Our crews weld girth joints on pipelines out of doors with two MIG/MAG torches following each other. We need a dual-torch orbital welding carriage that runs round the fixed pipe on a band, delivered on a short piece of that band with a display stand, for teaching and acceptance.

1. Serve pipes of 508 to 1,422 mm with a change of band. The piece supplied suits 1,118 mm.
2. Travel at 0 to 1,100 mm/min on the pipe, in every position. It must not run down when power fails.
3. Drive each torch on its own: 40 mm in height at 20 mm/s, 50 mm across the joint at up to 4,000 mm/min, and a swing of 60 degrees each way at 90 degrees/s. Height and swing must hold without power.
4. Take straight machine torches with 20 mm necks and 27 mm cables, 2 kg a mount with hanging cable. Let the welder lean each torch at least 5 degrees either way. Keep welding current out of the bearings.
5. Go on and off the band without tools.
6. Weigh 15 kg at most, and 25.5 kg with stand and band, both without torches and cables.
7. The carriage may measure at most 360 mm in the direction of travel, without the torch cables.
8. Bear 200 N lifting on one handle, 100 N pull on the torch cables along the pipe, and 150 N by hand on whatever closes it on the band.
9. Work from -40 to 65 C among spatter and dust.
10. Run on 24 V and RS-485 from our control box, through its nine-pole MIL-DTL-5015 size 20 connector.
11. The stand is free-standing and allows 20 degrees of travel.
12. We expect 200 a year, built to order. Works cost should stay under 8,000 euros without torches, and tooling under 10,000 euros in all.

# The design

**What the pipe asks of the carriage**

I allow 16 kg for the carriage and 4 kg for torches and hanging cable, about 200 N. It climbs, hangs and descends, so the drive must lift all of it. A torch that is driven onto the pipe is the worst load on the guides. I limit the lift to 400 N and size the guides for that.

**Decisions**

1. **One carriage with a middle column.** Two single-torch carriages would need two travel drives. I use one column with a height slide on each side and a cross slide on each of those. The two 42 mm lift motors stand one behind the other, so 50 mm between the walls is enough. Side by side, with the same 8 mm to spare, they need 92 mm, and the same handles would then span 362 mm instead of 320.

2. **Grip on the band's edges.** Four grooved rollers hold a spring-steel band, 100 x 3 mm. The groove is 3.3 mm wide at its root and opens at 12 degrees a side, because the band runs askew through it on small pipes. The wheels are 16MnCr5, case-hardened; their studs stay tough.

3. **Curvature from 508 to 1,422 mm.** A fixed chassis for each pipe size would be stock to pay for and carry. Instead, two side frames hinge under the base plate and tilt from -1.7 to 8.4 degrees. Two M6 set screws trap a 10 mm stud in each frame and lock the setting both ways.

4. **Closing by hand.** Clamp screws would need a tool, or many turns of a knob. A lever with a 10 mm crank goes 10 degrees past dead centre and draws each front roller in through a spring. The spring gives about 42 N/mm x 8 mm = 340 N. The lever moves the rod end 11 mm; 1 mm relaxes the spring, and the flanges need 8 mm. A spring catch holds the lever shut.

5. **Travel drive beside the pinion.** The pinion's axis is only 4.75 mm above the band's face, so a 42 mm gearhead on that axis would cut into the band if it pointed forward, and stand out 122 mm behind if it pointed back. Two equal gears, module 1.5 with 26 teeth, put the motor 39 mm away, where it clears the band by 5 mm. A belt would need tensioning, and if it broke the motor's brake would be lost.
   - Torque: 6 N m on a 15 mm pinion radius gives 400 N. On a 508 mm pipe that is 400 N x 0.275 m = 110 N m, against 200 N x 0.38 m = 76 N m of weight. The rest is for friction and cable drag.
   - Tooth: at the 8 N m peak, 533 N / (10 x 1.5 x 0.32) = 111 MPa.
   - Speed: up to 12.6 rpm at the pinion, on the smallest pipe, or 3,250 rpm at the motor through 257:1.

6. **Height that stays put.** About 5 kg hangs on each lift. On a 1 mm lead this turns the screw back with 50 N x 1 mm x 0.9 / 2π = 7 mN m, which I expect the motor's detent to hold. A 4 mm lead would give 29 mN m and need a brake. 20 mm/s is 1,200 rpm.

7. **Overhang of the torch.** The left tip, fully out, swung 19 degrees and leaned 7, is 253 mm ahead of its lift screw and 85 mm to the side. One block on each rail would take 400 N x 0.253 m / 2 = 51 N m, too much for a size 9 guide. Two blocks on each rail, 36 mm apart, turn this into forces: 1.4 kN from the forward overhang and 0.47 kN from the side, about 1.9 kN a block against a static rating of 2.55 kN.

8. **Fast weave across the joint.** Here a 4 mm lead wins: 67 mm/s is 1,000 rpm, where 1 mm would need 4,000. 100 N needs 0.07 N m from a 0.45 N m stepper. Two 10 mm rods in ball bushes carry the head, and wipers at the front keep spatter out. In the 400 N stall each front bush takes 400 x 270 / 106 / 2 = 510 N, just within its static rating of about 550 N. A torch leaned outward adds side load and can exceed it, so a lower stall force or larger bushes must be worked out, then tested.

9. **Swing that locks itself.** A 50:1 worm holds without power, where spur or planetary gears would need a brake on each head. At 30% efficiency, 0.12 N m x 50 gives 1.8 N m running, and 0.18 N m gives 2.7 N m peak. If all 2 kg hung at the torch's top, 122 mm up, 35 degrees would need 1.4 N m and 60 degrees 2.1 N m.

10. **Room for a straight torch.** Its grip would meet the head arm, and its tip the shield, before 60 degrees. A padded stop therefore ends the swing at 19 degrees rearward and 35 forward. It unscrews for a cranked torch.

11. **Live torches.** A phenolic disc, 48 x 6 mm, parts each torch holder from its shaft. Screws enter it from both faces with their heads 2 mm deep, under silicone. A phenolic sleeve lines the clamp. A 3 mm pin in a 5 mm hole, 8.2 mm from the pivot, gives 7 degrees of lean each way.

12. **Torch cables and leads.** Both cables arch over the body into one clamp on a rear post, so their pull ends there. The clamp swivels, and must stand straight to leave the connector free. Each encoder's lead is separate from its motor's. One board in a gasketed box carries the drivers and the isolated RS-485.

13. **A foot wide enough for a hand on the lever.** With the carriage 13 degrees off the crest, its centre is 154 mm to the side. With the 10.1 kg stand, the common centre is 17.6 x 154 / 27.7 = 98 mm out. On the ring alone, 149.5 mm in radius, 272 N x 0.052 m = 14 N m would hold it, and 150 N on a lever 0.24 m up gives 36 N m. So a cross of 10 mm plate under the ring reaches 250 mm to each side, which gives 272 N x 0.152 m = 41 N m. Along the pipe, 100 N on the cables 0.51 m up gives 51 N m, against 272 N x 0.23 m = 63 N m with the centre 20 mm off the middle. One arm carrying everything would bend to 107 MPa. The ring's wall is only 4 mm, which more than saves the cross's 3.1 kg.

**How 200 a year are made**

- A few casting dies would use up the tooling money, so housings, blocks and frames are milled from 6061-T6. Pockets get radii that a cutter can reach, and bearing seats that share a piece are bored in one set-up.
- Handle plates, lift plates, links, latch levers, band, rack blank and the stand's foot are laser-cut. The stand's ring is rolled from 4 mm strip and welded. Holes that must fit are drilled or reamed afterwards.
- Rollers, shafts and sleeves are turned; pinion and travel gears are hobbed and hardened.
- Bought: seven motors with encoders, four ball screws, rails, bushes, bearings, worm wheels, couplings, switches, spring catches, connectors and torches.

**Assembly and service**

1. Weld the stand's ring to its foot, and the ribs to the ring; add band ribs, band and rack.
2. Build the side frames with rear rollers and toggles, and hang them under the base plate.
3. Add lift screws, walls, rails and lift plates. Tighten each lift nut only when its plate hangs on the rails, so that it centres itself.
4. Fit the shelf and lift motors, then the travel drive, cross slides, handles and electronics.
5. Set the carriage on the band, fit the front rollers, close the latches, run up the tilt screws, and add the shield.
6. Fit heads, torches and cables.

Tips and nozzles come off from below. The shield comes off by two screws without loss of the tilt setting.

**Check against the brief**

1. Pipes: met by the tilt range; each size needs its own band.
2. Travel: met, with 76 of 110 N m used on the smallest pipe; to hold it the brake needs 276 N x 0.015 m / 257 = 0.016 N m, and must be ordered with that rating.
3. Height and cross: strokes of 40 and 50 mm met; both speeds need the motors' torque at 1,200 and 1,000 rpm on the board's 0.4 and 1.2 A, which isn't shown yet. Holding height on detent and swing on the worm: to be tested. A swung torch driven onto the pipe puts up to 400 N x 0.056 m = 22 N m on the worm gear. That is 1,100 N / (8 x 0.8 x 0.4) = 430 MPa in a tooth, too much for bronze: the lift's force must come down or the gear grow. Swing: missed with a straight torch (19 and 35 degrees); 60 degrees needs a cranked torch and the stop removed, and there the load can exceed the running torque. Will the buyer accept that, as a straight torch needs its head further forward than the front bushes can bear? The swing motor must then give more than 2.1 / (50 x 0.3) = 0.14 N m at 750 rpm; the worm's efficiency must be measured before it is chosen, as the 30% is a guess. Speed of 90 degrees/s: 750 rpm at the motor, open until its torque there and the worm's efficiency are known.
4. Torches: met; lean is 7 degrees each way. Insulation: to be tested.
5. No tools: met. If a roller's flange misses the band, the lever only goes hard; it does not refuse to close. Each lever needs a lock that lets it shut only with the band in both its rollers' grooves, or the carriage can fall; how it senses the band has to be worked out. The model below still lacks this and the other changes that I call for, and can't be released without them.
6. Mass: missed. I estimate 16.2 kg, and 26.3 kg with stand and band. Thinner handle plates and pockets in base plate, column walls and the other milled parts must save 1.2 kg on the carriage plus whatever the levers' locks, stronger swing motors and any larger gears or bushes add; their stiffness has to be worked out.
7. Length in travel: met, 320 mm with the latches closed; open levers reach 378 mm, and the buyer must say whether the limit covers them.
8. Handle: met, 11 MPa in the bar and 7 MPa in the plates, which yield at about 240. Lever: met; 150 N at 92 mm puts 1.25 kN on the stop pin, which bends to 245 MPa and, being hardened, bears over 1,000. Cable pull: to be tested, as friction holds the clamp. Up to 100 N x 0.054 m = 5.4 N m is about all one M6 screw can grip, so teeth or a pin must be added.
9. Climate: to be tested. Motors, encoders, switches, greases and wipers must first be specified for -40 to 65 C. Column and motor mounts are open to the air, so I claim no sealing class.
10. Supply, RS-485 and connector: met, with 8 A for the motors and 0.5 A for the logic on 13 A poles.
11. Stand: met, 26 degrees of travel. Neither 150 N on a lever nor 100 N on the cables tips it. At either end a push of about 115 N on a handle still can. A wider foot must cure that within the mass, and the band needs end stops.
12. Cost: not costed, nor is the tooling; both must be before release. Milling without dies, the shared travel drive and bought guides serve it.

design.py (build123d, millimetres) builds the pieces and their assembly, and ends with product, the parts list, where each made piece names the folder of its shop programs. Its other words: bodies: what moves as one, the first standing still; joins: how the copies of a body hold; joints: a tree, each at 0 in the pose drawn; stops: copies that meet at the end of a range; loops: pins that close a linkage; couples: gears, screws, belts and cables; cables: drawn only; order: each copy with the way it comes from, and how far; show: about six seconds of the product at work; yearly: how many are made in a year; spec: the ratings, loads, sizes and flows of such a product; drives: what moves each axis; tools: tool points with their payload. Part 1 of 4:

FILE: design.py
"""Dual-torch orbital pipeline welding carriage, on a piece of its band and a display stand.

x runs along the band, y along the pipe away from the torches, z up.
"""
import math

from build123d import *


X, Y, Z = Vector(1, 0, 0), Vector(0, 1, 0), Vector(0, 0, 1)
CUT = Mode.SUBTRACT
SIDES = {"right": 1, "left": -1}
PITCH = {2.5: 0.45, 3: 0.5, 4: 0.7, 5: 0.8, 6: 1, 8: 1.25, 12: 1.5}
CLEARANCE = {2.5: 2.9, 3: 3.4, 4: 4.5, 5: 5.5, 6: 6.6, 8: 9}
COUNTERBORE = {2.5: 5.2, 3: 6.5, 4: 8, 5: 10, 6: 11}
LEAD_IN = 0.5
PRESS, SLIP, PLAY = 0.05, 0.03, 0.04  # interference; play for retaining compound and guide pins; running play
TIGHT, SNUG = 0.02, 0.01  # the seats of dowels and of bearings are so much under size
# Pressed journals are drawn at the bearing's bore; they are made to k5, a light press

TRAVEL = 13  # each way on this piece of band; on a closed band the carriage runs all round
LIFT = 20  # each way
CROSS_IN, CROSS_OUT = 2, 48
SWING, SWING_STOPS = 60, (-19, 35)

# Stand and band. The chassis frame has its origin on the base plate, at the column's front face.
CHASSIS_Z = 250
RING_D, RING_WALL, RING_H = 299, 4, 120  # RING_H: the rim, from the floor
FOOT_T, FOOT_TIP = 10, (252, 231)  # a cross under the ring; with its corners rounded it reaches 250 to each side
PIPE_Z = -655  # the pipe's axis in the chassis frame
BAND_R, BAND_T, BAND_W, BAND_ANGLE, BAND_Y = 590, 3, 100, 27, 68  # for a 1118 pipe
BAND_FRONT, BAND_REAR = BAND_Y - BAND_W / 2, BAND_Y + BAND_W / 2
BAND_SCREWS = [7.1 * k for k in range(-3, 4)]
# The band is a unit with two ribs and the rack; the ribs' feet stand on the pipe, and the stand only holds it for display
RIB_T, RIB_INNER, RIB_ANGLE, RIB_OFFSET = 10, 565, 23.5, 31
PIPE_R, RIB_FEET, FOOT_ANGLE = 559, BAND_SCREWS[1::2], 1.6
STAND_SCREW, STAND_RIB_H = (144.5, 549), 34  # about the pipe's axis

# Rack and pinion, behind and below the band's rear edge. The rack is set to the band's face by a gauge
MODULE, RACK_TEETH, PINION_TEETH, BACKLASH, RACK_BACKLASH = 1.5, 773, 20, 0.06, 0.1
RACK_R, PINION_R = MODULE * RACK_TEETH / 2, MODULE * PINION_TEETH / 2
RACK_T, RACK_HALF, RACK_Y = 10, 37, 125  # RACK_HALF: teeth to each side of the crest
RACK_SCREWS, RACK_SCREW_R, RACK_SINK = (-16, -8, 0, 8, 16), 571.5, 4.5
SPACER_L = RACK_Y - RACK_T / 2 - (BAND_Y + RIB_OFFSET + RIB_T / 2)
PINION_ANGLE, PINION_W = -3.5 * 360 / RACK_TEETH, 12

# Base plate, side frames and shield
BASE_T, BASE_X, BASE_FRONT, BASE_REAR, TAIL_X, TAIL_Y = 12, 84, -7, 86, 45, 147
FRAME_X, FRAME_Y, FRAME_Z = (58, 80), (3, 114), (-65, -15)
SKIDS, SKID_Z = (28, 102), -67  # with the latches open the carriage rests on these, 0.9 low, which the grooves' flare takes up
LUG_X, LUG_Y, LUG_STEP = 109, (48, 70), -31  # the lug keeps its full width to the frame's end, for the guides' rear bushes
SHIELD_T, SHIELD_X, SHIELD_H, SHIELD_SCREW = 3, 102, 88, (69, -27)
# Each side frame, with its two rollers and its latch, is hinged under the base and tilts to suit the band: from -1.7 for a 1422 pipe
# to 8.4 for a 508 one. The hinge lies where this keeps the pinion's depth in the rack. The frame finds its tilt on the band, with the latches shut;
# then two set screws in an ear are run up to a stud in the frame, and lock it both ways, with the shield on or off
HINGE, HINGE_X, HINGE_Y, HINGE_HALF, KNUCKLE_W = (45.5, -24), (38, 56), (3, 94), 8, 14
HINGE_MID, HINGE_L, HINGE_PIN = sum(HINGE_Y) / 2, HINGE_Y[1] - HINGE_Y[0] - 2 * KNUCKLE_W - 0.4, (8, 26)
HINGE_SCREWS, HINGE_DOWELS = [(47, -9.5), (47, 9.5)], [(52, -24.5), (52, 24.5)]  # y from the hinge's middle
EAR_HALF, EAR_BOTTOM, EAR_SCREWS, EAR_SLOT, EAR_SLOT_Z = 15, -46, (-10, 10), (11.6, 15), -28.4  # the slot has the tilt's range in it
STUD_D, STUD_SHANK, TILT_SCREW_L = 10, (8, 14), 16

# Rollers. Their frames stand on the band's face, z along the pipe's radius.
FRONT_ANGLE, REAR_ANGLE = 12, 6
ROLLER_D, ROLLER_ROOT, ROLLER_Z, GROOVE = 32, 24, (-7, 4), (-3.25, 0.05)
FLANK_ANGLE = 12  # the groove opens from its root, as the band runs 3.3 degrees askew through it on a 508 pipe
FLARE_D, FLARE = 28, 1.5  # beyond this diameter it opens further, to so much a side, and leads the band in
FLANK = round((FLARE_D - ROLLER_ROOT) / 2 * math.tan(math.radians(FLANK_ANGLE)), 2)
ROLLER_FRONT, ROLLER_REAR = BAND_FRONT - ROLLER_ROOT / 2, BAND_REAR + ROLLER_ROOT / 2
BLOCK_Z, ROLLER_BEARINGS = (9, 57), (11, 31)
B6900, B6001, B686, B695 = (10, 22, 6), (12, 28, 8), (6, 13, 5), (5, 13, 4)  # bore, outside, width; all sealed
CAP_Z = ROLLER_BEARINGS[1] + B6900[2]
ROLLER_RELIEF, RELIEF_D, RELIEF_R = (CAP_Z - 0.5, CAP_Z + 2), 6.3, 1
BLOCK_HALF, BLOCK_INNER, REAR_SCREWS, REAR_DOWELS = 16, -15, [(19, 21.5), (19, 33.5)], [(19, 13), (19, 42)]

# Band latch: a toggle draws the front roller against the band through a spring of 340 N, of which 270 N pass the guides' friction
BARREL, BARREL_D, BARREL_Y, BARREL_BORE, BARREL_WALL = (-33, 57.5), 24, (6, 57), 18, 6
GUIDES, GUIDE_D, GUIDE_FACE, GUIDE_IN, GUIDE_L = [(-33, 15), (-33, 32)], 8, 39, 21, 100
# Wrapped bushes, one at each end of the lug, take their size from its H7 bores and run on f7 rods. The rods are bonded into the housing
# while they stand in the bushes, so that both have the same pitch
GUIDE_BUSH, GUIDE_FIT = (10, 10), 0.02  # outside and length; so much the rod is under size and the fitted bush over, at mid tolerance
BOLT_HEAD, SPRING_D, SPRING_WIRE, SPRING_COILS, SPRING_FREE = 6, 17, 3, 7, 47
SPRING_L = BARREL_Y[1] - BARREL_Y[0] - BARREL_WALL - BOLT_HEAD
SPRING_SPARE = 2  # then the bolt's shoulder seats, so that the lever goes hard on a flange that has missed the band
LATCH_GAP = 1  # between barrel and rod end once the roller bears on the band, so that the spring alone presses it
LEVER_Y, LEVER_T, LEVER_HUB, LEVER_TIP = 104, 6, 16, (6, 92)
CRANK, PAST_CENTRE, LEVER_OPEN, STOP_R = 10, 10, 115, 11  # it opens 11; the rollers' flanges need 8
# The lever lies between two links, and these between the frame and the bridge: every pin is held at both ends, in the bolt's plane
LINK_T, LINK_END, LINK_BACK, LINK_PLAY, EYE_Y = 3, 5.5, 10, 0.1, 81
PIVOT_D, PIN_D, PIVOT_L, PIN_L = 6, 5, 26, 12
BRIDGE_T, BRIDGE_W, BRIDGE_SCREWS = 5, 20, (63.5, 74.5)
STOP_FLOAT = 0.3  # the pivot pin locates the bridge; the stop pin's slot is so much longer each way along their line
# A spring catch in the lever snaps into the bridge's tail as the lever shuts; its knob, underneath, is pulled to open
CATCH, CATCH_D, CATCH_IN, CATCH_STROKE = (3, 33), 5, 3.5, 5

# Travel drive, under and behind the base plate
CHEEK_X, CHEEK_Y, CHEEK_BOTTOM = 42, 132, -86
CHEEK_SCREWS, CHEEK_DOWELS = [(-26, 139.5), (15, 139.5)], [(-16, 139.5), (25, 139.5)]
MOTOR_ANGLE, TRAVEL_MOTOR_D, TRAVEL_MOTOR_L, GEARHEAD = 58, 42, 122, 257  # MOTOR_ANGLE: round the pinion, from the pipe's radius
GEARHEAD_PILOT, GEARHEAD_PCD = 28, 35  # 42 mm planetary gearhead: four M4, shaft 12
GEAR_TEETH, GEAR_W, GEAR_Y, GEAR_HUB = 26, 15, 156.5, 20  # two equal spur gears join the gearhead to the pinion
GEAR_CENTRES = MODULE * GEAR_TEETH
CASE_L, CASE_ROOM, CASE_SINK = 32, 19, 14
CASE_SCREWS, CASE_DOWELS = [(-36, -18), (36, -18), (30, -80), (6, -80)], [(-36, -30), (20, -72)]
PINION_BEARINGS, WASHER_T = (134, 166), 2.5  # the gearhead's shaft has an outboard bearing beside the second

# Column. Its own frame stands at its centre; the left side is the right one turned half round.
PLATE_T, COLUMN_L, COLUMN_H, WALL_X = 6, 129, 141, (25, 33)
COLUMN_Y, REAR_Y = PLATE_T + COLUMN_L / 2, PLATE_T + COLUMN_L
WALL_MID, WALL_T = sum(WALL_X) / 2, WALL_X[1] - WALL_X[0]
WALL_DOWELS, SHELF_DOWEL, RAIL_SHOULDER = (-58, 58), 34, (3, 1)  # the first rail is pushed against the shoulder
EDGE_SCREWS, DECK_T, DECK_X, DECK_SCREWS = (30, 101, 127), 3, 46, (-55, -25, 25, 55)
SLIDE_Z, SLIDE_HALF = 59, 37
RAIL_Y, RAIL_L, RAIL_HOLES, GUIDE_H = 49.5, 110, (-40, -20, 0, 20, 40), 10  # MGN9
RUNNER_L, RUNNER_HOLES = 28.9, [(a, b) for a in (-7.5, 7.5) for b in (-5, 5)]  # MGN9C block
RUNNER_Z = (-18, 18)  # two blocks on each rail, one above the other, bear the overhang of head and torch
LIFT_SCREW_Y, LIFT_LEAD, LIFT_SCREW_L = -25.5, 1, 64  # on this lead the motor's detent holds the slide with the power off
SHELF_Z, SHELF_Y = (80, 88), 50
NUT_ARM_W, NUT_ARM_T, NUT_HOLE, NUT_D, NUT_FLANGE = 22, 12, 10.5, 14, 4
NUT_FLOAT = 0.5  # the lift nut centres itself on its screw before it is tightened
NUT_ARM_Z, NUT_ARM_SCREWS, BUFFER_H = SLIDE_Z - SLIDE_HALF, (-6, 6), 2
NOTCH_H = NUT_ARM_Z + NUT_ARM_T + LIFT + BUFFER_H
LIFT_PLATE_X, LIFT_PLATE_T, LIFT_SENSOR_Z = WALL_X[1] + GUIDE_H, 5, 100
RETAINER_T, RETAINER_HOLE = 3, 11
SENSOR_L, SENSOR_GAP = 18, 0.8  # home switches, set on their threads; their targets are steel
NEMA17, NEMA17_HOLES, NEMA17_L, MOTOR_PILOT, MOTOR_SHAFT = 42, 31, 40, 22, 14
NEMA14, NEMA14_HOLES, NEMA14_L, SWING_ENCODER, END_BELL = 35, 26, 34, 20, 7
# Oldham couplings take up to 1 of offset between motor and screw. Their clamp screws lie so far from the axis and from the middle
COUPLING_D, COUPLING_L, COUPLING_DISC, COUPLING_SCREW = 16, 21, 7, (5.2, 7)
COUPLING_OUT = 2.5 + COUPLING_L / 2  # its middle, from the motor's face
JUNCTION_Z, JUNCTION_L, JUNCTION_CAP, JUNCTION_HALF, JUNCTION_SCREW = 129, 41, 12, (21, 11), 15
JUNCTION_SOCKETS, JUNCTION_BORE = (20, 33), 12
TRAVEL_LEAD_HOLE, TRUNK_Z = (15, 16), 107
TRUNK_D, TRAVEL_WAY, WAY_D, LEAD_HOLE = 22, 16, 12, 9  # the first two pass the leads' plugs, and take split bushes
GROMMETS = {TRUNK_D: (20.4, 10), TRAVEL_WAY: (7.6, 12), WAY_D: (10.4, 11), LEAD_HOLE: (7.4, 2)}  # hole: bore and length

# Handles, post and cable clamp
HANDLE_X, HANDLE_TOP, HANDLE_UNDER, BAR, BAR_D = 160, 153, 116, (140, 95), 18
FRONT_TONGUE, REAR_TONGUE = 52, 44
TOP_BAR_W, TOP_BAR_Z, TOP_BAR_SCREWS = 16, (171, 183), (161, 177)
POST_W, POST_T, POST_Z, POST_SCREWS = 24, 16, (129, 200), (134, 148.5)
SWIVEL_W, SWIVEL_PIVOT, SWIVEL_SEAT, SWIVEL_TURN, CLAMP_TILT = 24, (10, 10), 20, 45, 41
HOSE_D, HOSE_SEATS, HOSE_CLAMP_L, HOSE_TAB, HOSE_MOUTH = 30, (35, 71), 34, 8, 20
HOSE_GRIP, JAW_X, JAW_SINK = 29.5, (1, 20), 6  # the seats squeeze the sleeves onto the cables, and the jaws have 2 to spare
JAW_SCREWS = [(y, sum(HOSE_SEATS) / 2) for y in (-9, 9)]

# Cross slide. Its frame is on the housing's front face; the left one is turned over about y.
SLIDE_X, SLIDE_Y, SLIDE_W, HOUSING_L, COVER_T, SLIDE_BEVEL = 67, 8, 38, 90, 5, 4
HOUSING_OUT, HOUSING_FLOOR, HOUSING_WALL, HOUSING_ROOM = SLIDE_W / 2 - COVER_T, -15, 13, 27.5
HOUSING_SCREWS, HOUSING_SCREW_Z, HOUSING_SINK = (-42, 8), 32, 7  # they end 1 inside the lift plate, and beside the track of its switch
COVER_SCREWS = [(y, z) for y in (6, 80) for z in (-30, 30)]
ROD_D, ROD_Z, ROD_L, ROD_SPIGOT = 10, 19, 186, 2
BUSH_D, BUSH_L, SLEEVE_L, SLEEVE_SEAT, WIPER_D, WIPER_L = 19, 29, 19, 23, 16, 3  # LM10UU; the wiper lies flush in its sleeve
YOKE_T, CROSS_LEAD = 16, 4
YOKE_Y = HOUSING_WALL + BUFFER_H + CROSS_OUT
MOUNT_Y, MOUNT_L, MOUNT_FLANGE = HOUSING_L + BUSH_L, 47, 8
CROSS_SCREW_L = MOUNT_Y - 2 * B686[2] - HOUSING_WALL - 1
TIE_SCREWS = [(x, z) for x in (-12, 1) for z in (-32, 32)]
TIE_DOWELS, MOUNT_DOWELS, CROSS_SENSOR_X = [(-5.5, -32), (-5.5, 32)], [(10, -31), (10, 31)], -12
# The inner stop: a rib on the yoke meets two buffers, and after them the bearing block's face. The home switch lies below that face
STOP_BUFFERS, BUFFER_SEAT, BUFFER_PROUD, SENSOR_SUNK = [(CROSS_SENSOR_X, z) for z in (-7.5, 7.5)], 7, 0.7, 0.3
YOKE_RIB, YOKE_RIB_Y = (-14, -9.5, -12, 12), HOUSING_L - BUFFER_PROUD - CROSS_IN - YOKE_Y
ARM_Y, ARM_T, ARM_SINK = -22, 8, 4.2  # ARM_Y: the arm's rear face in the slide's frame

# Swing head. Its frame is on the swing axis, in the middle of the gear case.
HEAD_X, HEAD_Y, CASE_HALF, LID_T = 21, -77, (17, 24, 28), 4
CASE_REAR, NECK_Y, NECK_TOP, PAD_Z = 42, 4, 41, 8
PAD_Y = SLIDE_Y + ARM_Y - ARM_T - HEAD_Y
PAD_SCREWS = [(x, z) for x in (-10, 10) for z in (15, 34)]
LID_X, LID_SCREWS, WHEEL_ROOM = CASE_HALF[0] - LID_T, [(y, z) for y in (-18, 18) for z in (-22, 22)], 43
FACE_T, FACE_SCREWS = 1.5, (-22, 22)
WORM_MODULE, WORM_D, WHEEL_TEETH, WHEEL_W, WHEEL_HUB, WORM_HALF = 0.8, 10, 50, 8, 8, 9
WORM_Y, WORM_LEAD = (WORM_MODULE * WHEEL_TEETH + WORM_D) / 2, math.pi * WORM_MODULE
WORM_HELIX, WORM_BACKLASH = math.degrees(math.atan(WORM_MODULE / WORM_D)), 0.04
WORM_BEARINGS, WORM_TOP = (-CASE_HALF[2], 12), NECK_TOP - MOTOR_SHAFT - 1
KEY_HOLE = (WORM_Y + COUPLING_SCREW[0], NECK_TOP - COUPLING_OUT - COUPLING_SCREW[1])  # in line with the coupling's lower screw
HOOD, HOOD_WALL, HOOD_Z, HOOD_CAP_T, HOOD_SPIGOT, HOOD_SINK = NEMA14, 1.5, (NECK_TOP + NEMA14_L, 91), 4, 1.5, 3
HATCH, HATCH_DEPTH = range(-21, 22, 3), 0.5  # V-grooves both ways across the hood's cap
HOOD_SCREWS, HOOD_LEADS = [(x, z) for x in (-7, 7) for z in (78.5, 86.5)], (62, 83)
HUB_D, HUB_X, DISC_D, DISC_T, DISC_SINK = 44, (17.5, 21), 48, 6, 2
HUB_SCREWS, DISC_SCREWS = [(x, y) for x in (-6, 6) for y in (-16.5, 16.5)], (-15, 15)
SWING_SENSOR, SENSOR_WAY, FLAG_R, FLAG_T = (37, -6), 48, 41, 1
SWING_STOP_R, STOP_PAD, STOP_THREAD = 38, (8, 7), 7  # the pad's diameter and height
DISC_X = HUB_X[1] + FLAG_T

# Torch and its holder. Their frame is where the torch crosses the swing axis.
TORCH_X, TORCH_LEAN, LEAN_RANGE = 73, 4, 7
HOLDER_X, HOLDER_T, HOLDER_HALF = HEAD_X + DISC_X + DISC_T - TORCH_X, 6, 13
CLAMP_D, CLAMP_BORE, CLAMP_H, CLAMP_BACK, CLAMP_SLIT = 32, 24, 21, 24, 2
CLAMP_LUG, CLAMP_SCREW_Y, HOLDER_LUG, LEAN_PIN = 9, -22, 7, 8.2
GUARD_T, GUARD_SCREWS = 2, (-7, 7)
NECK_D, GRIP_D, GRIP_Z, TORCH_TOP, NOZZLE_END, TIP_END = 20, 38, (14, 97), 122, -88, -98
NOZZLE_TOP, NOZZLE_SEAT, NOZZLE_BUSH = -14, -34, (13, 18)  # an insulating bush parts the nozzle from the live neck
RIB_PITCH = 4  # of the corrugated sleeves
# Each torch cable bends, sleeve and all, from its nut right to the clamp, over 551 (right) and 510 (left). At the forward stop, with the slide out
# and down, it needs 522 and 488, with bends of three diameters. The points of the two arches, in the chassis frame:
ARCHES = {1: [(55, -111, 219), (44, -114, 269), (17, -71, 325), (-16, 8, 331), (-46, 65, 328), (-32, 145, 314)],
          -1: [(-47, -104, 225), (-46, -92, 272), (-53, -50, 307), (-82, 24, 313), (-91, 85, 312), (-65, 136, 296)]}
ARCH_CREST = (160, 310)
CABLE_SEATS = {1: 1, -1: 0}  # the right cable lies in the clamp's upper seat
TRAILS = {1: ((0, 182, 47), (-0.06, 0.97, -0.22)), -1: ((-11, 162, 20), (-0.12, 0.98, -0.18))}  # ends and headings of the sleeves, in the clamp's frame
CABLE_D, LEAD_D, SENSOR_LEAD_D, WIRE_D, THIN_WIRE_D, PLUG_H, TIE_Y = 27, 5, 3, 2.5, 2, 9, 62

# Electronics box and connector, mostly
BOX_X, BOX_Y, BOX_L, BOX_H, BOX_WALL, BOX_END, BOX_FLOOR = 40, REAR_Y + PLATE_T, 46, 128, 3, 8, 4
BOX_SCREWS = [(x, z) for x in (-16, 16) for z in (30, 85)]
BOX_LID_SCREWS = [(x, z) for x in (-35, 0, 35) for z in (3, 125)]
BOX_LID_T, LID_SOCKET_X, LID_SOCKET_Z = 3, 20, (96, 64, 32)  # the cross slides' motors, encoders and switches
LID_SOCKETS = [[(s * LID_SOCKET_X, z) for s in (1, -1)] for z in LID_SOCKET_Z]
GASKET_T, GASKET_W, GASKET_SEAT = 2, 2, 1.4  # foam, squeezed by 30% when the lid sits on the box's rim
HEAT_PAD = (-26, 26, 35, 80)  # behind the drivers
BOARD_W, BOARD_H, BOARD_T, BOARD_NOTCH, BOARD_LIFT = 72, 109, 1.6, (24, 22), 6
BOARD_HOLES = [(x, y) for x in (-31, 31) for y in (-48, 48)]
AXIS_PLUGS = {"right lift": (-22, -21), "right swing": (0, -21), "left lift": (22, -21), "right cross": (-22, -14.5), "left swing": (0, -14.5), "left cross": (22, -14.5)}
PLUGS = {**{f"{axis} {part}": (x + aside, y) for axis, (x, y) in AXIS_PLUGS.items() for part, aside in (("motor", -5.5), ("encoder", 5.5))},
         "right swing home": (-4.5, -50), "left swing home": (4.5, -50), "right lift home": (-13.5, -50), "left lift home": (13.5, -50),
         "right cross home": (-22.5, -50), "left cross home": (22.5, -50), "travel motor": (29.5, 30), "travel encoder": (30, 38.2),
         "supply": (-29.5, 31.5), "bus": (19.5, 51.5), "tilt": (-19.5, 50)}  # on the board
SOCKET_BLOCK, SOCKET_BLOCK_H, SOCKET_LID_T = (1, 84, 158, 202), 18, 3
SOCKET, SOCKET_HOLES, SOCKET_BARREL, SOCKET_SEAT, SOCKET_WAY = (27, 183), 29.4, 28.6, 29.5, (25, 176.5)  # MIL-DTL-5015 shell size 20
SOCKET_BLOCK_SCREWS, SOCKET_LID_SCREWS = [(7, 177), (27, 163)], [(x, y) for x in (54, 79) for y in (163, 197)]
TILT_SENSOR, TILT_POCKET = (64, 180), 10


# ---------------------------------------------------------------- frames

def facing(at, way):
    return Location(Plane(Vector(at), z_dir=way))


def on_band(angle, y, up=0):
    """A frame on the band's face, turned about the pipe's axis, in the chassis frame."""
    return Pos(0, y, PIPE_Z) * Rot(0, angle, 0) * Pos(0, 0, BAND_R + up)


def spot(place, x=0, y=0, z=0):
    return (place * Pos(x, y, z)).position


def around(radius, angle):
    """x and z of a point round the pipe's axis."""
    return radius * math.sin(math.radians(angle)), radius * math.cos(math.radians(angle))


def square(side, x=0, y=0):
    return [(x + a * side / 2, y + b * side / 2) for a, b in ((1, 1), (-1, -1), (1, -1), (-1, 1))]


def on_x(x, points):
    return [(x, y, z) for y, z in points]


def on_y(y, points):
    return [(x, y, z) for x, z in points]


def on_z(z, points):
    return [(x, y, z) for x, y in points]


def both(points):
    return [(s * p[0], *p[1:]) for s in (1, -1) for p in points]


def band_xz(angle, points):
    return [(p.X, p.Z) for p in (spot(on_band(angle, 0), x, 0, z) for x, z in points)]


PINION_UP, MOTOR_AT = RACK_R + PINION_R - BAND_R, around(GEAR_CENTRES, MOTOR_ANGLE)
PINION, TRAVEL_MOTOR = band_xz(PINION_ANGLE, [(0, PINION_UP), (MOTOR_AT[0], PINION_UP + MOTOR_AT[1])])
LATCH_X, LATCH_Z = band_xz(FRONT_ANGLE, [BARREL])[0]
CRANK_PIN = around(CRANK, -PAST_CENTRE)
LINK_L = math.hypot(CRANK_PIN[0], LEVER_Y + CRANK_PIN[1] - EYE_Y)
LINK_Z = (LEVER_T + LINK_T) / 2 + LINK_PLAY
TOGGLE_HALF = LINK_Z + LINK_T / 2 + 2 * LINK_PLAY
LUG_TOP, BRIDGE_Z = round(LATCH_Z - TOGGLE_HALF, 1), round(LATCH_Z + TOGGLE_HALF, 1)
PIVOT_Z = BRIDGE_Z + BRIDGE_T - PIVOT_L
BOLT_SHANK = SPRING_L + BARREL_WALL + LATCH_GAP
BOLT_L, EYE_FRONT = BOLT_SHANK + 7.5, ROLLER_FRONT + BARREL_Y[1] + LATCH_GAP - EYE_Y
RACK_HOLES = [around(RACK_SCREW_R, a) for a in RACK_SCREWS]
BASE_HINGE_SCREWS, BASE_HINGE_DOWELS = ([(x, HINGE_MID + y) for x, y in holes] for holes in (HINGE_SCREWS, HINGE_DOWELS))
EAR_T = FRAME_Y[0] - BASE_FRONT
EAR_MID = BASE_FRONT + EAR_T / 2
BASE_EAR_SCREWS = [(SHIELD_SCREW[0] + x, EAR_MID) for x in EAR_SCREWS]
GEARHEAD_SCREWS = square(GEARHEAD_PCD / math.sqrt(2), *TRAVEL_MOTOR)
LIFT_SCREWS = [(0, COLUMN_Y + s * LIFT_SCREW_Y) for s in (1, -1)]
WALL_SCREWS = both([(WALL_MID, COLUMN_Y + y) for y in (-RAIL_Y, 0, RAIL_Y)])
BASE_WALL_DOWELS = both([(WALL_MID, COLUMN_Y + y) for y in WALL_DOWELS])
RETAINER_SCREWS = [(x, y + d) for x, y in LIFT_SCREWS for d in (-RETAINER_HOLE, RETAINER_HOLE)]
PLATE_SCREWS = both([(WALL_MID, z) for z in EDGE_SCREWS])
SLIDE_SCREWS = [(COLUMN_Y + y - SLIDE_Y, s * HOUSING_SCREW_Z) for y in HOUSING_SCREWS for s in (1, -1)]
RODS = [(0, -ROD_Z), (0, ROD_Z)]
ARM_SCREWS = [(HEAD_X - SLIDE_X + x, z - SLIDE_Z) for x, z in PAD_SCREWS]
RUNNER_SCREWS = [(s * RAIL_Y + a, SLIDE_Z + z + b) for s in (1, -1) for z in RUNNER_Z for a, b in RUNNER_HOLES]
LIFT_ARM_SCREWS = [(LIFT_SCREW_Y + y, NUT_ARM_Z + NUT_ARM_T / 2) for y in NUT_ARM_SCREWS]
BOARD_SCREWS = [(x, BOX_H / 2 + y) for x, y in BOARD_HOLES]
# Bearings about the swing axis, from the top toward the rear: the switch, and the stop, which the flag's home edge meets at the rearward limit
SENSOR_BEARING, PAD_ANGLE = math.degrees(math.atan2(*SWING_SENSOR)), math.degrees(math.asin(STOP_PAD[0] / 2 / SWING_STOP_R))
STOP_BEARING = SENSOR_BEARING - SWING_STOPS[0] + PAD_ANGLE
SWING_STOP = around(SWING_STOP_R, STOP_BEARING)


# ---------------------------------------------------------------- features

def block(x0, x1, y0, y1, z0, z1, mode=Mode.ADD):
    with Locations((x0, y0, z0)):
        Box(x1 - x0, y1 - y0, z1 - z0, align=Align.MIN, mode=mode)


def rod(points, way, d, length, mode=Mode.ADD, skip=0):
    with Locations(*[facing(Vector(p) + way * skip, way) for p in points]):
        Cylinder(d / 2, length, align=(Align.CENTER, Align.CENTER, Align.MIN), mode=mode)


def sink(points, way, mouth, d):
    with Locations(*[facing(p, way) for p in points]):
        Cone(mouth / 2, d / 2, (mouth - d) / 2, align=(Align.CENTER, Align.CENTER, Align.MIN), mode=CUT)


def drilled(points, way, d, depth):
    rod(points, way, d, depth, CUT)


def bored(points, way, d, depth):
    """A seat with its lead-in."""
    drilled(points, way, d, depth)
    sink(points, way, d + 2 * LEAD_IN, d)


def tapped(points, way, d, depth):
    """A blind thread, drilled two pitches deeper."""
    drilled(points, way, d, depth)
    drilled(points, way, d - PITCH[d], depth + 2 * PITCH[d])


def cleared(points, way, screw, through):
    drilled(points, way, CLEARANCE[screw], through)


def counterbored(points, way, screw, through, depth):
    cleared(points, way, screw, through)
    drilled(points, way, COUNTERBORE[screw], depth)


def countersunk(points, way, screw, through, below=0):
    """For ISO 10642 heads, which may lie below the face."""
    cleared(points, way, screw, through)
    sink(points, way, round(2.24 * screw + 0.04, 1) + 2 * below, CLEARANCE[screw])


def outline(points, plane=Plane.XY):
    """A sketch through corners (u, v) or (u, v, radius)."""
    with BuildSketch(plane) as sketch:
        Polygon(*[p[:2] for p in points], align=None)
        for u, v, radius in (p for p in points if len(p) > 2):
            fillet(sketch.vertices().sort_by_distance((u, v, 0))[0], radius)
    return sketch.sketch


def rectangle(u0, u1, v0, v1, radius=None):
    return [(u, v, radius) if radius else (u, v) for u, v in ((u0, v0), (u1, v0), (u1, v1), (u0, v1))]


def symmetric(half):
    return half + [(-p[0], *p[1:]) for p in half[::-1]]


def prism(axis, start, end, points, mode=Mode.ADD):
    """An outline pushed along an axis. Its corners are (y, z), (x, z) or (x, y)."""
    plane, way = {"x": (Plane.YZ.offset(start), X), "y": (Plane.XZ.offset(-start), Y), "z": (Plane.XY.offset(start), Z)}[axis]
    extrude(outline(points, plane), end - start, dir=way, mode=mode)


def turned(points, mode=Mode.ADD):
    """A profile of (diameter, z) or (diameter, z, radius) turned about z."""
    revolve(outline([(d / 2, *rest) for d, *rest in points], Plane.XZ), Axis.Z, mode=mode)


def hexagon(across, z0, z1, mode=Mode.ADD):
    prism("z", z0, z1, [around(across / math.sqrt(3), 60 * k) for k in range(6)], mode)


def sector(inner, outer, angle):
    """Part of a ring round the pipe's axis, in the plane of x and z."""
    with BuildSketch(Plane.XZ) as sketch:
        with BuildLine():
            for radius in (inner, outer):
                ThreePointArc(around(radius, -angle), (0, radius), around(radius, angle))
            for end in (-angle, angle):
                Line(around(inner, end), around(outer, end))
        make_face()
    return sketch.sketch


def flank(module, teeth, backlash):
    """Radius and half the tooth's angle, from the root to the tip of a 20 degree involute."""
    pitch, pressure = module * teeth / 2, math.radians(20)
    base, root = pitch * math.cos(pressure), pitch - 1.25 * module
    involute = lambda r: math.tan(math.acos(base / r)) - math.acos(base / r)
    half = (math.pi * module / 2 - backlash) / (2 * pitch) + involute(pitch)
    low, tip = max(base, root), pitch + module
    rows = [(r, math.degrees(half - involute(r))) for r in (low, (low + tip) / 2, tip)]
    return [(root, rows[0][1])] * (low > root) + rows


def gear(module, teeth, backlash, plane=Plane.XY):
    """A gear's outline, with a tooth on x."""
    rows, step = flank(module, teeth, backlash), 360 / teeth
    at = lambda r, a: around(r, 90 - a)
    with BuildSketch(plane) as sketch:
        with BuildLine():
            for mid in (k * step for k in range(teeth)):
                for s in (-1, 1):
                    points = [at(r, mid + s * a) for r, a in rows]
                    ThreePointArc(*points[-3:])
                    if len(points) > 3:
                        Line(*points[:2])
                (root, foot), (tip, top) = rows[0], rows[-1]
                ThreePointArc(at(tip, mid - top), at(tip, mid), at(tip, mid + top))
                ThreePointArc(at(root, mid + foot), at(root, mid + step / 2), at(root, mid + step - foot))
        make_face()
    return sketch.sketch


def wrap(wheels, plane):
    """The outline of a cord laid anticlockwise round wheels (centre, radius); a negative radius presses it in."""
    spans = []
    for (a, ra), (b, rb) in zip(wheels, wheels[1:] + wheels[:1]):
        a, b = Vector(a), Vector(b)
        out = (b - a).normalized().rotate(Axis.Z, -math.degrees(math.acos((ra - rb) / (b - a).length)))
        spans.append((a + out * ra, b + out * rb))
    with BuildSketch(plane) as sketch:
        with BuildLine():
            for (start, end), (following, _) in zip(spans, spans[1:] + spans[:1]):
                Line(start, end)
                TangentArc(end, following, tangent=end - start)
        make_face()
    return sketch.sketch


def keyseat(width, length, z, floor):
    """A closed keyseat along z in the +x side of a shaft."""
    with BuildSketch(Plane.YZ.offset(floor)) as sketch:
        with Locations((0, z)):
            SlotOverall(length, width, rotation=90)
    extrude(sketch.sketch, width, dir=X, mode=CUT)


ORIGIN = [(0, 0, 0)]


# ---------------------------------------------------------------- stand, band and rack

def make_stand_foot():
    """Its arms lie on the diagonals, so that it holds alike along the band and along the pipe."""
    far, near = FOOT_TIP
    with BuildPart() as part:
        for s in (1, -1):
            prism("z", 0, FOOT_T, [(s * x, y, 5) for x, y in ((far, near), (near, far), (-far, -near), (-near, -far))])
    return part.part


def make_stand_ring():
    with BuildPart() as part:
        rod(ORIGIN, Z, RING_D, RING_H - FOOT_T, skip=FOOT_T)
        drilled(ORIGIN, Z, RING_D - 2 * RING_WALL, RING_H)
    return part.part


def make_stand_rib():
    """It stands on the ring's rim, between the band's ribs."""
    half, rim = RIB_OFFSET - RIB_T / 2, RING_H - CHASSIS_Z - PIPE_Z
    with BuildPart() as part:
        block(-RIB_T / 2, RIB_T / 2, -half, half, rim, rim + STAND_RIB_H)
        for s in (1, -1):
            tapped([(0, s * half, STAND_SCREW[1])], -s * Y, 5, 12)
    return part.part


def make_band_rib():
    top = BAND_R - BAND_T
    with BuildPart() as part:
        extrude(sector(RIB_INNER, top, RIB_ANGLE), RIB_T / 2, both=True)
        for angle in RIB_FEET:
            extrude(sector(PIPE_R, RIB_INNER + 1, FOOT_ANGLE).rotate(Axis.Y, angle), RIB_T / 2, both=True)
        for angle in BAND_SCREWS:
            x, z = around(top, angle)
            tapped([(x, 0, z)], Vector(-x, 0, -z).normalized(), 3, 8)
        drilled(on_y(-RIB_T / 2, RACK_HOLES), Y, 4, RIB_T)  # M4
        cleared(on_y(-RIB_T / 2, both([STAND_SCREW])), Y, 5, RIB_T)
    return part.part


def make_band():
    with BuildPart() as part:
        extrude(sector(BAND_R - BAND_T, BAND_R, BAND_ANGLE), BAND_W / 2, both=True)
        with BuildPart(mode=Mode.PRIVATE) as hole:
            turned([(0, 1), (8.8, 1), (CLEARANCE[3], -1.7), (CLEARANCE[3], -BAND_T - 1), (0, -BAND_T - 1)])
        add([Rot(0, angle, 0) * Pos(0, s * RIB_OFFSET, BAND_R) * Rot(0, 0, 45) * hole.part for angle in BAND_SCREWS for s in (1, -1)], mode=CUT)
    return part.part


def make_rack(teeth=True):
    step, rows = 360 / RACK_TEETH, flank(MODULE, RACK_TEETH, RACK_BACKLASH)
    (root, foot), (tip, top) = rows[0], rows[-1]
    with BuildPart() as part:
        extrude(sector(RIB_INNER, tip, RACK_HALF * step), RACK_T / 2, both=True)
        if teeth:
            gap = [around(tip + 1, 0), around(tip, top - step / 2), around(root, foot - step / 2)]
            gap += [(-x, z) for x, z in gap[:0:-1]]
            space = extrude(outline(gap, Plane.XZ), RACK_T, both=True, mode=Mode.PRIVATE)
            add([space.rotate(Axis.Y, (k + 0.5) * step) for k in range(-RACK_HALF, RACK_HALF)], mode=CUT)
        counterbored(on_y(RACK_T / 2, RACK_HOLES), -Y, 4, RACK_T, RACK_SINK)
    return part.part


def make_tube(outside, bore, length):
    with BuildPart() as part:
        turned([(bore, 0), (outside, 0), (outside, length), (bore, length)])
    return part.part


def make_rack_spacer():
    return make_tube(12, CLEARANCE[4], SPACER_L)


# ---------------------------------------------------------------- chassis

def make_base_plate():
    with BuildPart() as part:
        prism("z", -BASE_T, 0, symmetric([(BASE_X, BASE_FRONT), (BASE_X, BASE_REAR), (TAIL_X, BASE_REAR, 5.5), (TAIL_X, TAIL_Y)]))
        counterbored(on_z(0, both(BASE_HINGE_SCREWS) + CHEEK_SCREWS), -Z, 5, BASE_T, 5.2)
        drilled(on_z(-BASE_T, both(BASE_HINGE_DOWELS) + CHEEK_DOWELS), Z, 3 + TIGHT, 7)
        cleared(on_z(0, both(BASE_EAR_SCREWS)), -Z, 4, BASE_T)
        cleared(on_z(0, both([(SHIELD_SCREW[0], EAR_MID)])), -Z, 6, BASE_T)
        counterbored(on_z(-BASE_T, WALL_SCREWS), Z, 4, BASE_T, 4.2)
        drilled(on_z(0, BASE_WALL_DOWELS), -Z, 3 - TIGHT, 7)
        bored(on_z(-BASE_T, LIFT_SCREWS), Z, B686[1] - SNUG, 2 * B686[2])
        drilled(on_z(0, LIFT_SCREWS), -Z, 10.6, BASE_T)
        drilled(on_z(0, RETAINER_SCREWS), -Z, 3, BASE_T)  # M3
        drilled(on_z(0, [TRAVEL_LEAD_HOLE]), -Z, TRAVEL_WAY, BASE_T)
    return part.part


def make_hinge_block():
    half = HINGE_L / 2
    with BuildPart() as part:
        block(*HINGE_X, -half, half, HINGE[1] - HINGE_HALF, -BASE_T)
        drilled(on_z(-BASE_T, HINGE_SCREWS), -Z, 5, -BASE_T - HINGE[1])  # M5
        drilled(on_z(-BASE_T, HINGE_DOWELS), -Z, 3 - TIGHT, 7)
        for s in (1, -1):
            bored(on_y(s * half, [HINGE]), -s * Y, HINGE_PIN[0] - TIGHT, half)
    return part.part


def make_clamp_ear():
    wide, high = EAR_SLOT
    with BuildPart() as part:
        prism("y", 0, EAR_T, symmetric([(EAR_HALF, EAR_BOTTOM, 10), (EAR_HALF, -BASE_T)]))
        prism("y", 0, EAR_T, rectangle(-wide / 2, wide / 2, EAR_SLOT_Z - high / 2, EAR_SLOT_Z + high / 2, 2), CUT)
        tapped([(x, EAR_T / 2, -BASE_T) for x in EAR_SCREWS], -Z, 4, 9.5)
        drilled([(0, EAR_T / 2, -BASE_T)], -Z, 6, -BASE_T - EAR_BOTTOM)  # M6, above and below the slot
    return part.part


def make_tilt_stud():
    """Its origin is on the side frame's face. Its end lies flush with the ear, and takes the shield's screw."""
    shank, length = STUD_SHANK[0] + SNUG, STUD_SHANK[1]
    with BuildPart() as part:
        turned([(0, -length), (shank - 1, -length), (shank, 0.5 - length), (shank, 0), (STUD_D, 0), (STUD_D, EAR_T - 0.5), (STUD_D - 1, EAR_T), (0, EAR_T)])
        tapped([(0, 0, EAR_T)], -Z, 5, 8)
    return part.part


def make_side_frame(side=1):
    (inner, outer), (front, rear), (low, high), post = FRAME_X, FRAME_Y, FRAME_Z, LEVER_Y - BRIDGE_W / 2
    skids = [p for y in SKIDS for p in ((y - 9, low, 7.5), (y - 4, SKID_Z), (y + 4, SKID_Z), (y + 9, low, 7.5))]
    guides, seat, deep = band_xz(FRONT_ANGLE, GUIDES), STUD_SHANK[0] - TIGHT, STUD_SHANK[1] + 1
    with BuildPart() as part:
        prism("x", inner, outer, [(front, low), *skids, (rear, low), (rear, BRIDGE_Z), (post, BRIDGE_Z), (post - 6, high, 7.5), (front, high)])
        prism("x", outer, LUG_X, [(LUG_Y[0], low), (rear, low), (rear, LUG_TOP), (LUG_Y[1], LUG_TOP), (LUG_Y[1], LUG_STEP, 7.5), (LUG_Y[0], LUG_STEP)])
        prism("x", inner, outer - 5, rectangle(front + 7, rear - 12, low + 5, HINGE[1] - HINGE_HALF - 3, 7.5), CUT)
        for y, way in zip(HINGE_Y, (Y, -Y)):
            block(HINGE_X[0], inner, *sorted((y, y + way.Y * KNUCKLE_W)), HINGE[1] - HINGE_HALF, HINGE[1] + HINGE_HALF)
            drilled(on_y(y, [HINGE]), way, HINGE_PIN[0] + SLIP, KNUCKLE_W)
        bored(on_y(front, [SHIELD_SCREW]), Y, seat, deep)
        with Locations(facing(*on_y(front + deep, [SHIELD_SCREW]), Y)):
            Cone(seat / 2, 0, 0.2 * seat, align=(Align.CENTER, Align.CENTER, Align.MIN), mode=CUT)  # the drill's point
        bored(on_y(rear, guides), -Y, GUIDE_BUSH[0], rear - LUG_Y[0])  # H7
        tapped(on_y(rear, band_xz(REAR_ANGLE, REAR_SCREWS)), -Y, 5, 15)
        drilled(on_y(rear, band_xz(REAR_ANGLE, REAR_DOWELS)), -Y, 3 - TIGHT, 7)
        tapped([(x, LEVER_Y, BRIDGE_Z) for x in BRIDGE_SCREWS], -Z, 5, 13)
        for x, d in ((LATCH_X, PIVOT_D), (LATCH_X - STOP_R, PIN_D)):
            bored([(x, LEVER_Y, LUG_TOP)], -Z, d - TIGHT, LUG_TOP - PIVOT_Z + 0.5)
        if side < 0:
            mirror(about=Plane.YZ, mode=Mode.REPLACE)
    return part.part


def make_left_side_frame():
    return make_side_frame(-1)


def make_shield():
    """Its holes are wide, as its screws tilt with the side frames."""
    with BuildPart() as part:
        prism("y", -SHIELD_T, 0, symmetric([(SHIELD_X, -SHIELD_H, 20), (SHIELD_X, 0, 20)]))
        drilled(on_y(0, both([SHIELD_SCREW])), -Y, 6.6, SHIELD_T)
    return part.part


def roller_seat():
    bored([(0, 0, BLOCK_Z[1])], -Z, B6900[1] - SNUG, BLOCK_Z[1] - ROLLER_BEARINGS[0])
    drilled(ORIGIN, Z, 18.5, BLOCK_Z[1])


def make_roller_housing(side=1):
    (x, z), half = BARREL, BARREL_D / 2
    with BuildPart() as part:
        prism("z", *BLOCK_Z, [(BLOCK_INNER, -BLOCK_HALF), (21, -BLOCK_HALF, 6), (21, 18, 6), (x, 18), (x, BARREL_Y[0]), (BLOCK_INNER, BARREL_Y[0])])
        block(x - half, x + half, BARREL_Y[0], GUIDE_FACE, BLOCK_Z[0], z)
        block(x - half, x + half, *BARREL_Y, z - half - 0.5, z)
        rod(on_y(BARREL_Y[0], [BARREL]), Y, BARREL_D, BARREL_Y[1] - BARREL_Y[0])
        roller_seat()
        drilled(on_y(BARREL_Y[0], [BARREL]), Y, BARREL_BORE, BOLT_HEAD + SPRING_L)
        drilled(on_y(BARREL_Y[1], [BARREL]), -Y, 8.2, BARREL_WALL)
        bored(on_y(GUIDE_FACE, GUIDES), -Y, GUIDE_D + SLIP, GUIDE_IN + 1)
        if side < 0:
            mirror(about=Plane.YZ, mode=Mode.REPLACE)
    return part.part


def make_left_roller_housing():
    return make_roller_housing(-1)


def make_rear_block():
    """It has dowel holes in both faces, and so serves either side."""
    low, high = BLOCK_Z
    with BuildPart() as part:
        prism("y", -BLOCK_HALF, BLOCK_HALF, [(BLOCK_INNER, low), (25, low, 2), (25, high - 11, 2), (14.5, high), (BLOCK_INNER, high)])
        roller_seat()
        cleared(on_y(BLOCK_HALF, REAR_SCREWS), -Y, 5, 2 * BLOCK_HALF)
        for s in (1, -1):
            drilled(on_y(s * BLOCK_HALF, REAR_DOWELS), -s * Y, 3 + TIGHT, 7)
    return part.part


def make_roller():
    """Only the wheel is case-hardened; the stud and its thread stay tough."""
    root, seat, first, (relief, end) = ROLLER_ROOT - PLAY, B6900[0], ROLLER_BEARINGS[0], ROLLER_RELIEF
    (bottom, top), (low, high) = ROLLER_Z, GROOVE
    groove = [(ROLLER_D, low - FLARE), (FLARE_D, low - FLANK), (root, low), (root, high), (FLARE_D, high + FLANK), (ROLLER_D, high + FLARE)]
    with BuildPart() as part:
        turned([(0, bottom), (ROLLER_D - 1, bottom), (ROLLER_D, bottom + 0.5), *groove, (ROLLER_D, top - 0.5), (ROLLER_D - 1, top), (13.5, top), (13.5, first), (seat, first),
                (seat, relief - 0.5), (seat - 1, relief), (8, relief), (8, CAP_Z + 9.5), (6.4, CAP_Z + 10.3), (0, CAP_Z + 10.3)])  # M8
        turned([(seat, relief), (RELIEF_D, relief, RELIEF_R), (RELIEF_D, end, RELIEF_R), (seat, end)], CUT)
    return part.part


def make_roller_spacer():
    return make_tube(13, B6900[0] + 0.2, ROLLER_BEARINGS[1] - ROLLER_BEARINGS[0] - B6900[2])


def make_roller_cap():
    skirt, top = B6900[1] - SNUG + PRESS, BLOCK_Z[1] - CAP_Z
    with BuildPart() as part:
        turned([(18.5, 0), (skirt - 1, 0), (skirt, 1), (skirt, top), (27, top), (27, top + 1), (26, top + 1.5), (0, top + 1.5), (0, 14), (18.5, 14)])
    return part.part


def make_draw_bolt():
    head, shank, shoulder = BARREL_BORE - 0.3, BOLT_SHANK, SPRING_SPARE - SPRING_L
    with BuildPart() as part:
        turned([(0, -BOLT_L), (5, -BOLT_L), (6, 0.5 - BOLT_L), (6, -shank - 2), (4.7, -shank - 2), (4.7, -shank), (8, -shank), (8, shoulder),
                (10.4, shoulder), (10.4, 0), (head, 0), (head, BOLT_HEAD - 0.5), (head - 1, BOLT_HEAD), (0, BOLT_HEAD)])  # M6
        block(-head, head, -0.8, 0.8, BOLT_HEAD - 2, BOLT_HEAD, CUT)
    return part.part


def make_latch_spring():
    return make_tube(SPRING_D, SPRING_D - 2 * SPRING_WIRE, SPRING_L)


def make_rod_end():
    half, neck = 6, -LINK_END - 0.5
    with BuildPart() as part:
        block(-half, half, EYE_FRONT, neck, -half, half)
        prism("z", -LEVER_T / 2, LEVER_T / 2, symmetric([(half, neck), (half, half, 5)]))
        tapped([(0, EYE_FRONT, 0)], Y, 6, 9)
        drilled([(0, 0, -half)], Z, PIN_D + SLIP, 2 * half)
    return part.part

def make_latch_link():
    """Its back bows round the lever's pivot, so that the crank can pass dead centre."""
    shut, room = PAST_CENTRE - math.degrees(math.asin(-CRANK_PIN[0] / LINK_L)), PIVOT_D + 1
    aside, along = around(CRANK, shut)
    with BuildPart() as part:
        extrude(wrap([((0, 0), LINK_END), ((LINK_L - along, LINK_END - aside - room / 2 - LINK_BACK), LINK_END), ((LINK_L, 0), LINK_END)], Plane.XY), LINK_T / 2, both=True)
        with BuildSketch():
            with BuildLine(mode=Mode.PRIVATE) as path:
                CenterArc((LINK_L, 0), CRANK, 180 + shut, -90)
            SlotArc(path.wire(), room)
        extrude(amount=LINK_T, both=True, mode=CUT)
        drilled([(x, 0, -LINK_T / 2) for x in (0, LINK_L)], Z, PIN_D - TIGHT, LINK_T)
    return part.part


def make_latch_lever():
    with BuildPart() as part:
        extrude(wrap([((0, 0), LEVER_HUB), (LEVER_TIP, 6)], Plane.XY), LEVER_T, dir=Z)
        with BuildSketch():
            with BuildLine(mode=Mode.PRIVATE) as path:
                CenterArc((0, 0), STOP_R, 180, LEVER_OPEN)
            SlotArc(path.wire(), PIN_D + PLAY)
        extrude(amount=LEVER_T, dir=Z, mode=CUT)
        drilled(ORIGIN, Z, PIVOT_D + SLIP, LEVER_T)
        drilled(on_z(0, [CRANK_PIN]), Z, PIN_D + SLIP, LEVER_T)
        drilled(on_z(0, [CATCH]), Z, 8, LEVER_T)  # M8
    return part.part


def make_latch_bridge():
    half, inner, (x, y) = BRIDGE_W / 2, FRAME_X[0] - LATCH_X, CATCH
    with BuildPart() as part:
        prism("z", 0, BRIDGE_T, [(inner, -half, 4), (half, -half, 9), (half, y + 7, 6), (2 * x - half, y + 7, 6), (2 * x - half, half, 6), (inner, half, 4)])
        cleared([(at - LATCH_X, 0, 0) for at in BRIDGE_SCREWS], Z, 5, BRIDGE_T)
        drilled(ORIGIN, Z, PIVOT_D + SLIP, BRIDGE_T)
        with BuildSketch():
            with Locations((-STOP_R, 0)):
                SlotCenterToCenter(2 * STOP_FLOAT, PIN_D + SLIP)
        extrude(amount=BRIDGE_T, mode=CUT)
        drilled([(x, y, 0)], Z, CATCH_D + 0.5, BRIDGE_T)
    return part.part


def make_catch_body():
    """Its origin is on the lever's underside. The spring inside it is left out"""
    bore, floor = CATCH_D + 0.06, -1 - CATCH_STROKE
    with BuildPart() as part:
        hexagon(10, -4, 0)
        turned([(0, -10), (9, -10), (9, 0), (8, 0), (8, LEVER_T + 2), (0, LEVER_T + 2)])
        turned([(0, -10), (bore, -10), (bore, floor), (6.5, floor), (6.5, 3), (bore, 3), (bore, LEVER_T + 2), (0, LEVER_T + 2)], CUT)
    return part.part


def make_catch_pin():
    """Its bevel leads as the lever shuts, and the body keeps it from turning."""
    d, tip = CATCH_D, LEVER_T / 2 + TOGGLE_HALF + CATCH_IN
    with BuildPart() as part:
        turned([(0, -22), (14, -22), (16, -20), (16, -17), (10, -14), (10, -10.2), (d, -10.2), (d, -1), (6.4, -1), (6.4, 3), (d, 3), (d, tip), (0, tip)])
        prism("y", -d, d, [(-d / 2, tip - 4), (4 - d / 2, tip), (-d, tip), (-d, tip - 4)], CUT)
    return part.part


# ---------------------------------------------------------------- travel drive

def cheek_outline():
    return [(-CHEEK_X, CHEEK_BOTTOM, 12), (CHEEK_X, CHEEK_BOTTOM, 6), (CHEEK_X, -BASE_T), (-CHEEK_X, -BASE_T)]


def make_drive_cheek():
    thick = TAIL_Y - CHEEK_Y
    with BuildPart() as part:
        prism("y", CHEEK_Y, TAIL_Y, cheek_outline())
        bored(on_y(TAIL_Y, [PINION]), -Y, B6001[1] - SNUG, TAIL_Y - PINION_BEARINGS[0])
        for s in (1, -1):  # room for the rear rollers on a small pipe
            prism("y", CHEEK_Y, TAIL_Y - 3, [(s * x, *rest) for x, *rest in rectangle(CHEEK_X - 6, CHEEK_X + 12, CHEEK_BOTTOM - 12, -54, 5.5)], CUT)
        drilled(on_y(TAIL_Y, [PINION]), -Y, 23, thick)
        drilled(on_y(TAIL_Y, [TRAVEL_MOTOR]), -Y, GEAR_HUB + 2, thick)
        bored(on_y(CHEEK_Y, [TRAVEL_MOTOR]), Y, GEARHEAD_PILOT + PLAY, 2.5)
        counterbored(on_y(TAIL_Y, GEARHEAD_SCREWS), -Y, 4, thick, 5)
        tapped(on_y(TAIL_Y, CASE_SCREWS), -Y, 4, 9)
        drilled(on_y(TAIL_Y, CASE_DOWELS), -Y, 3 - TIGHT, 7)
        tapped(on_z(-BASE_T, CHEEK_SCREWS), -Z, 5, 11)
        drilled(on_z(-BASE_T, CHEEK_DOWELS), -Z, 3 - TIGHT, 7)
    return part.part


def make_drive_case():
    """It is packed with grease."""
    axes, room = on_y(PINION_BEARINGS[1], [PINION, TRAVEL_MOTOR]), GEAR_CENTRES / 2 + MODULE + 1
    with BuildPart() as part:
        prism("y", TAIL_Y, TAIL_Y + CASE_L, cheek_outline())
        extrude(wrap([(PINION, room), (TRAVEL_MOTOR, room)], Plane.XZ.offset(-TAIL_Y)), CASE_ROOM, dir=Y, mode=CUT)
        bored(axes, Y, B6001[1] - SNUG, B6001[2])
        drilled(axes, Y, 23, CASE_L - CASE_ROOM)
        counterbored(on_y(TAIL_Y + CASE_L, CASE_SCREWS), -Y, 4, CASE_L, CASE_SINK)
        drilled(on_y(TAIL_Y, CASE_DOWELS), Y, 3 + TIGHT, 7)
    return part.part


def make_pinion_shaft(teeth=True):
    half, first, end = PINION_W / 2, PINION_BEARINGS[0] - RACK_Y, PINION_BEARINGS[1] + B6001[2] - RACK_Y - 0.3
    with BuildPart() as part:
        if teeth:
            extrude(gear(MODULE, PINION_TEETH, BACKLASH), half, both=True)
        else:
            rod([(0, 0, -half)], Z, 2 * (PINION_R + MODULE), PINION_W)
        turned([(0, half), (16, half), (16, first), (B6001[0], first), (B6001[0], end - 0.5), (B6001[0] - 1, end), (0, end)])
        keyseat(4, 14, GEAR_Y - RACK_Y, 3.5)  # DIN 6885 key 4 x 4
        tapped([(0, 0, end)], -Z, 4, 9)
    return part.part


def make_end_washer():
    return make_tube(14.5, CLEARANCE[4], WASHER_T)


def make_travel_gear(teeth=True):
    """Its hub reaches from one inner ring to the other."""
    low, high, half = PINION_BEARINGS[0] + B6001[2] - GEAR_Y, PINION_BEARINGS[1] - GEAR_Y, GEAR_W / 2
    with BuildPart() as part:
        if teeth:
            extrude(gear(MODULE, GEAR_TEETH, BACKLASH), half, both=True)
        else:
            rod([(0, 0, -half)], Z, GEAR_CENTRES + 2 * MODULE, GEAR_W)
        turned([(0, low), (GEAR_HUB - 3, low), (GEAR_HUB, low + 1.5), (GEAR_HUB, high - 1.5), (GEAR_HUB - 3, high), (0, high)])
        bored([(0, 0, low)], Z, B6001[0] + 0.02, high - low)
        if teeth:
            block(0, 7.8, -2, 2, low, high, CUT)  # DIN 6885 keyway
    return part.part


def make_travel_motor():
    d = TRAVEL_MOTOR_D
    with BuildPart() as part:
        turned([(B6001[0] + 0.1, 2), (GEARHEAD_PILOT, 2), (GEARHEAD_PILOT, 0), (d, 0), (d, -58), (d - 2, -58), (d - 2, -98), (d, -98),
                (d, 1 - TRAVEL_MOTOR_L), (d - 2, -TRAVEL_MOTOR_L), (0, -TRAVEL_MOTOR_L), (0, -16), (B6001[0] + 0.1, -16)])
        drilled(on_z(0, square(GEARHEAD_PCD / math.sqrt(2))), -Z, 4, 9)
    return part.part


def make_travel_motor_shaft():
    """Its end is ordered to f7, so that the outboard bearing slides on and no pressing force goes through the gearhead"""
    d, journal, seat = B6001[0], B6001[0] - SLIP, PINION_BEARINGS[1] - CHEEK_Y
    end = seat + B6001[2]
    with BuildPart() as part:
        turned([(0, -16), (d, -16), (d, seat - 1), (journal, seat - 1), (journal, end - LEAD_IN), (journal - 2 * LEAD_IN, end), (0, end)])
        block(3.5, 7.5, -2, 2, GEAR_Y - CHEEK_Y - 7, GEAR_Y - CHEEK_Y + 7)  # its key
    return part.part


def make_key(width, length):
    with BuildPart() as part:
        with BuildSketch(Plane.YZ):
            SlotOverall(length, width, rotation=90)
        extrude(amount=width)
    return part.part


# ---------------------------------------------------------------- column and lift drives

def make_column_wall():
    (inner, outer), edge = WALL_X, RAIL_Y - 4.5
    half, notch = COLUMN_L / 2, (LIFT_SCREW_Y - NUT_ARM_W / 2 - 3, LIFT_SCREW_Y + NUT_ARM_W / 2 + 3)
    with BuildPart() as part:
        prism("x", inner, outer, [(-half, 0), (notch[0], 0), (notch[0], NOTCH_H, 3.5), (notch[1], NOTCH_H, 3.5), (notch[1], 0),
                                  (half, 0), (half, COLUMN_H), (-half, COLUMN_H)])
        block(outer, outer + RAIL_SHOULDER[1], edge - RAIL_SHOULDER[0], edge, SLIDE_Z - RAIL_L / 2, SLIDE_Z + RAIL_L / 2)
        counterbored(on_x(inner, [(s * RAIL_Y, SLIDE_Z + z) for s in (1, -1) for z in RAIL_HOLES]), X, 3, WALL_T, 4)
        cleared(on_x(inner, [(s * LIFT_SCREW_Y, sum(SHELF_Z) / 2) for s in (1, -1)]), X, 4, WALL_T)
        drilled([(inner, SHELF_DOWEL, sum(SHELF_Z) / 2)], X, 3 + TIGHT, WALL_T)
        drilled([(WALL_MID, y, 0) for y in WALL_DOWELS], Z, 3 + TIGHT, 7)
        drilled([(inner, 0, LIFT_SENSOR_Z)], X, 5, WALL_T)  # M5 x 0.5
        drilled([(inner, 0, JUNCTION_Z)], X, JUNCTION_BORE, WALL_T)
        drilled([(inner, s * JUNCTION_SCREW, JUNCTION_Z) for s in (1, -1)], X, 4, WALL_T)  # M4
        tapped([(WALL_MID, y, 0) for y in (-RAIL_Y, 0, RAIL_Y)], Z, 4, 10)
        tapped([(WALL_MID, y, COLUMN_H) for y in DECK_SCREWS], -Z, 3, 6.5)
        for s in (1, -1):
            tapped([(WALL_MID, s * half, z) for z in EDGE_SCREWS], -s * Y, 4, 7.5)
    return part.part
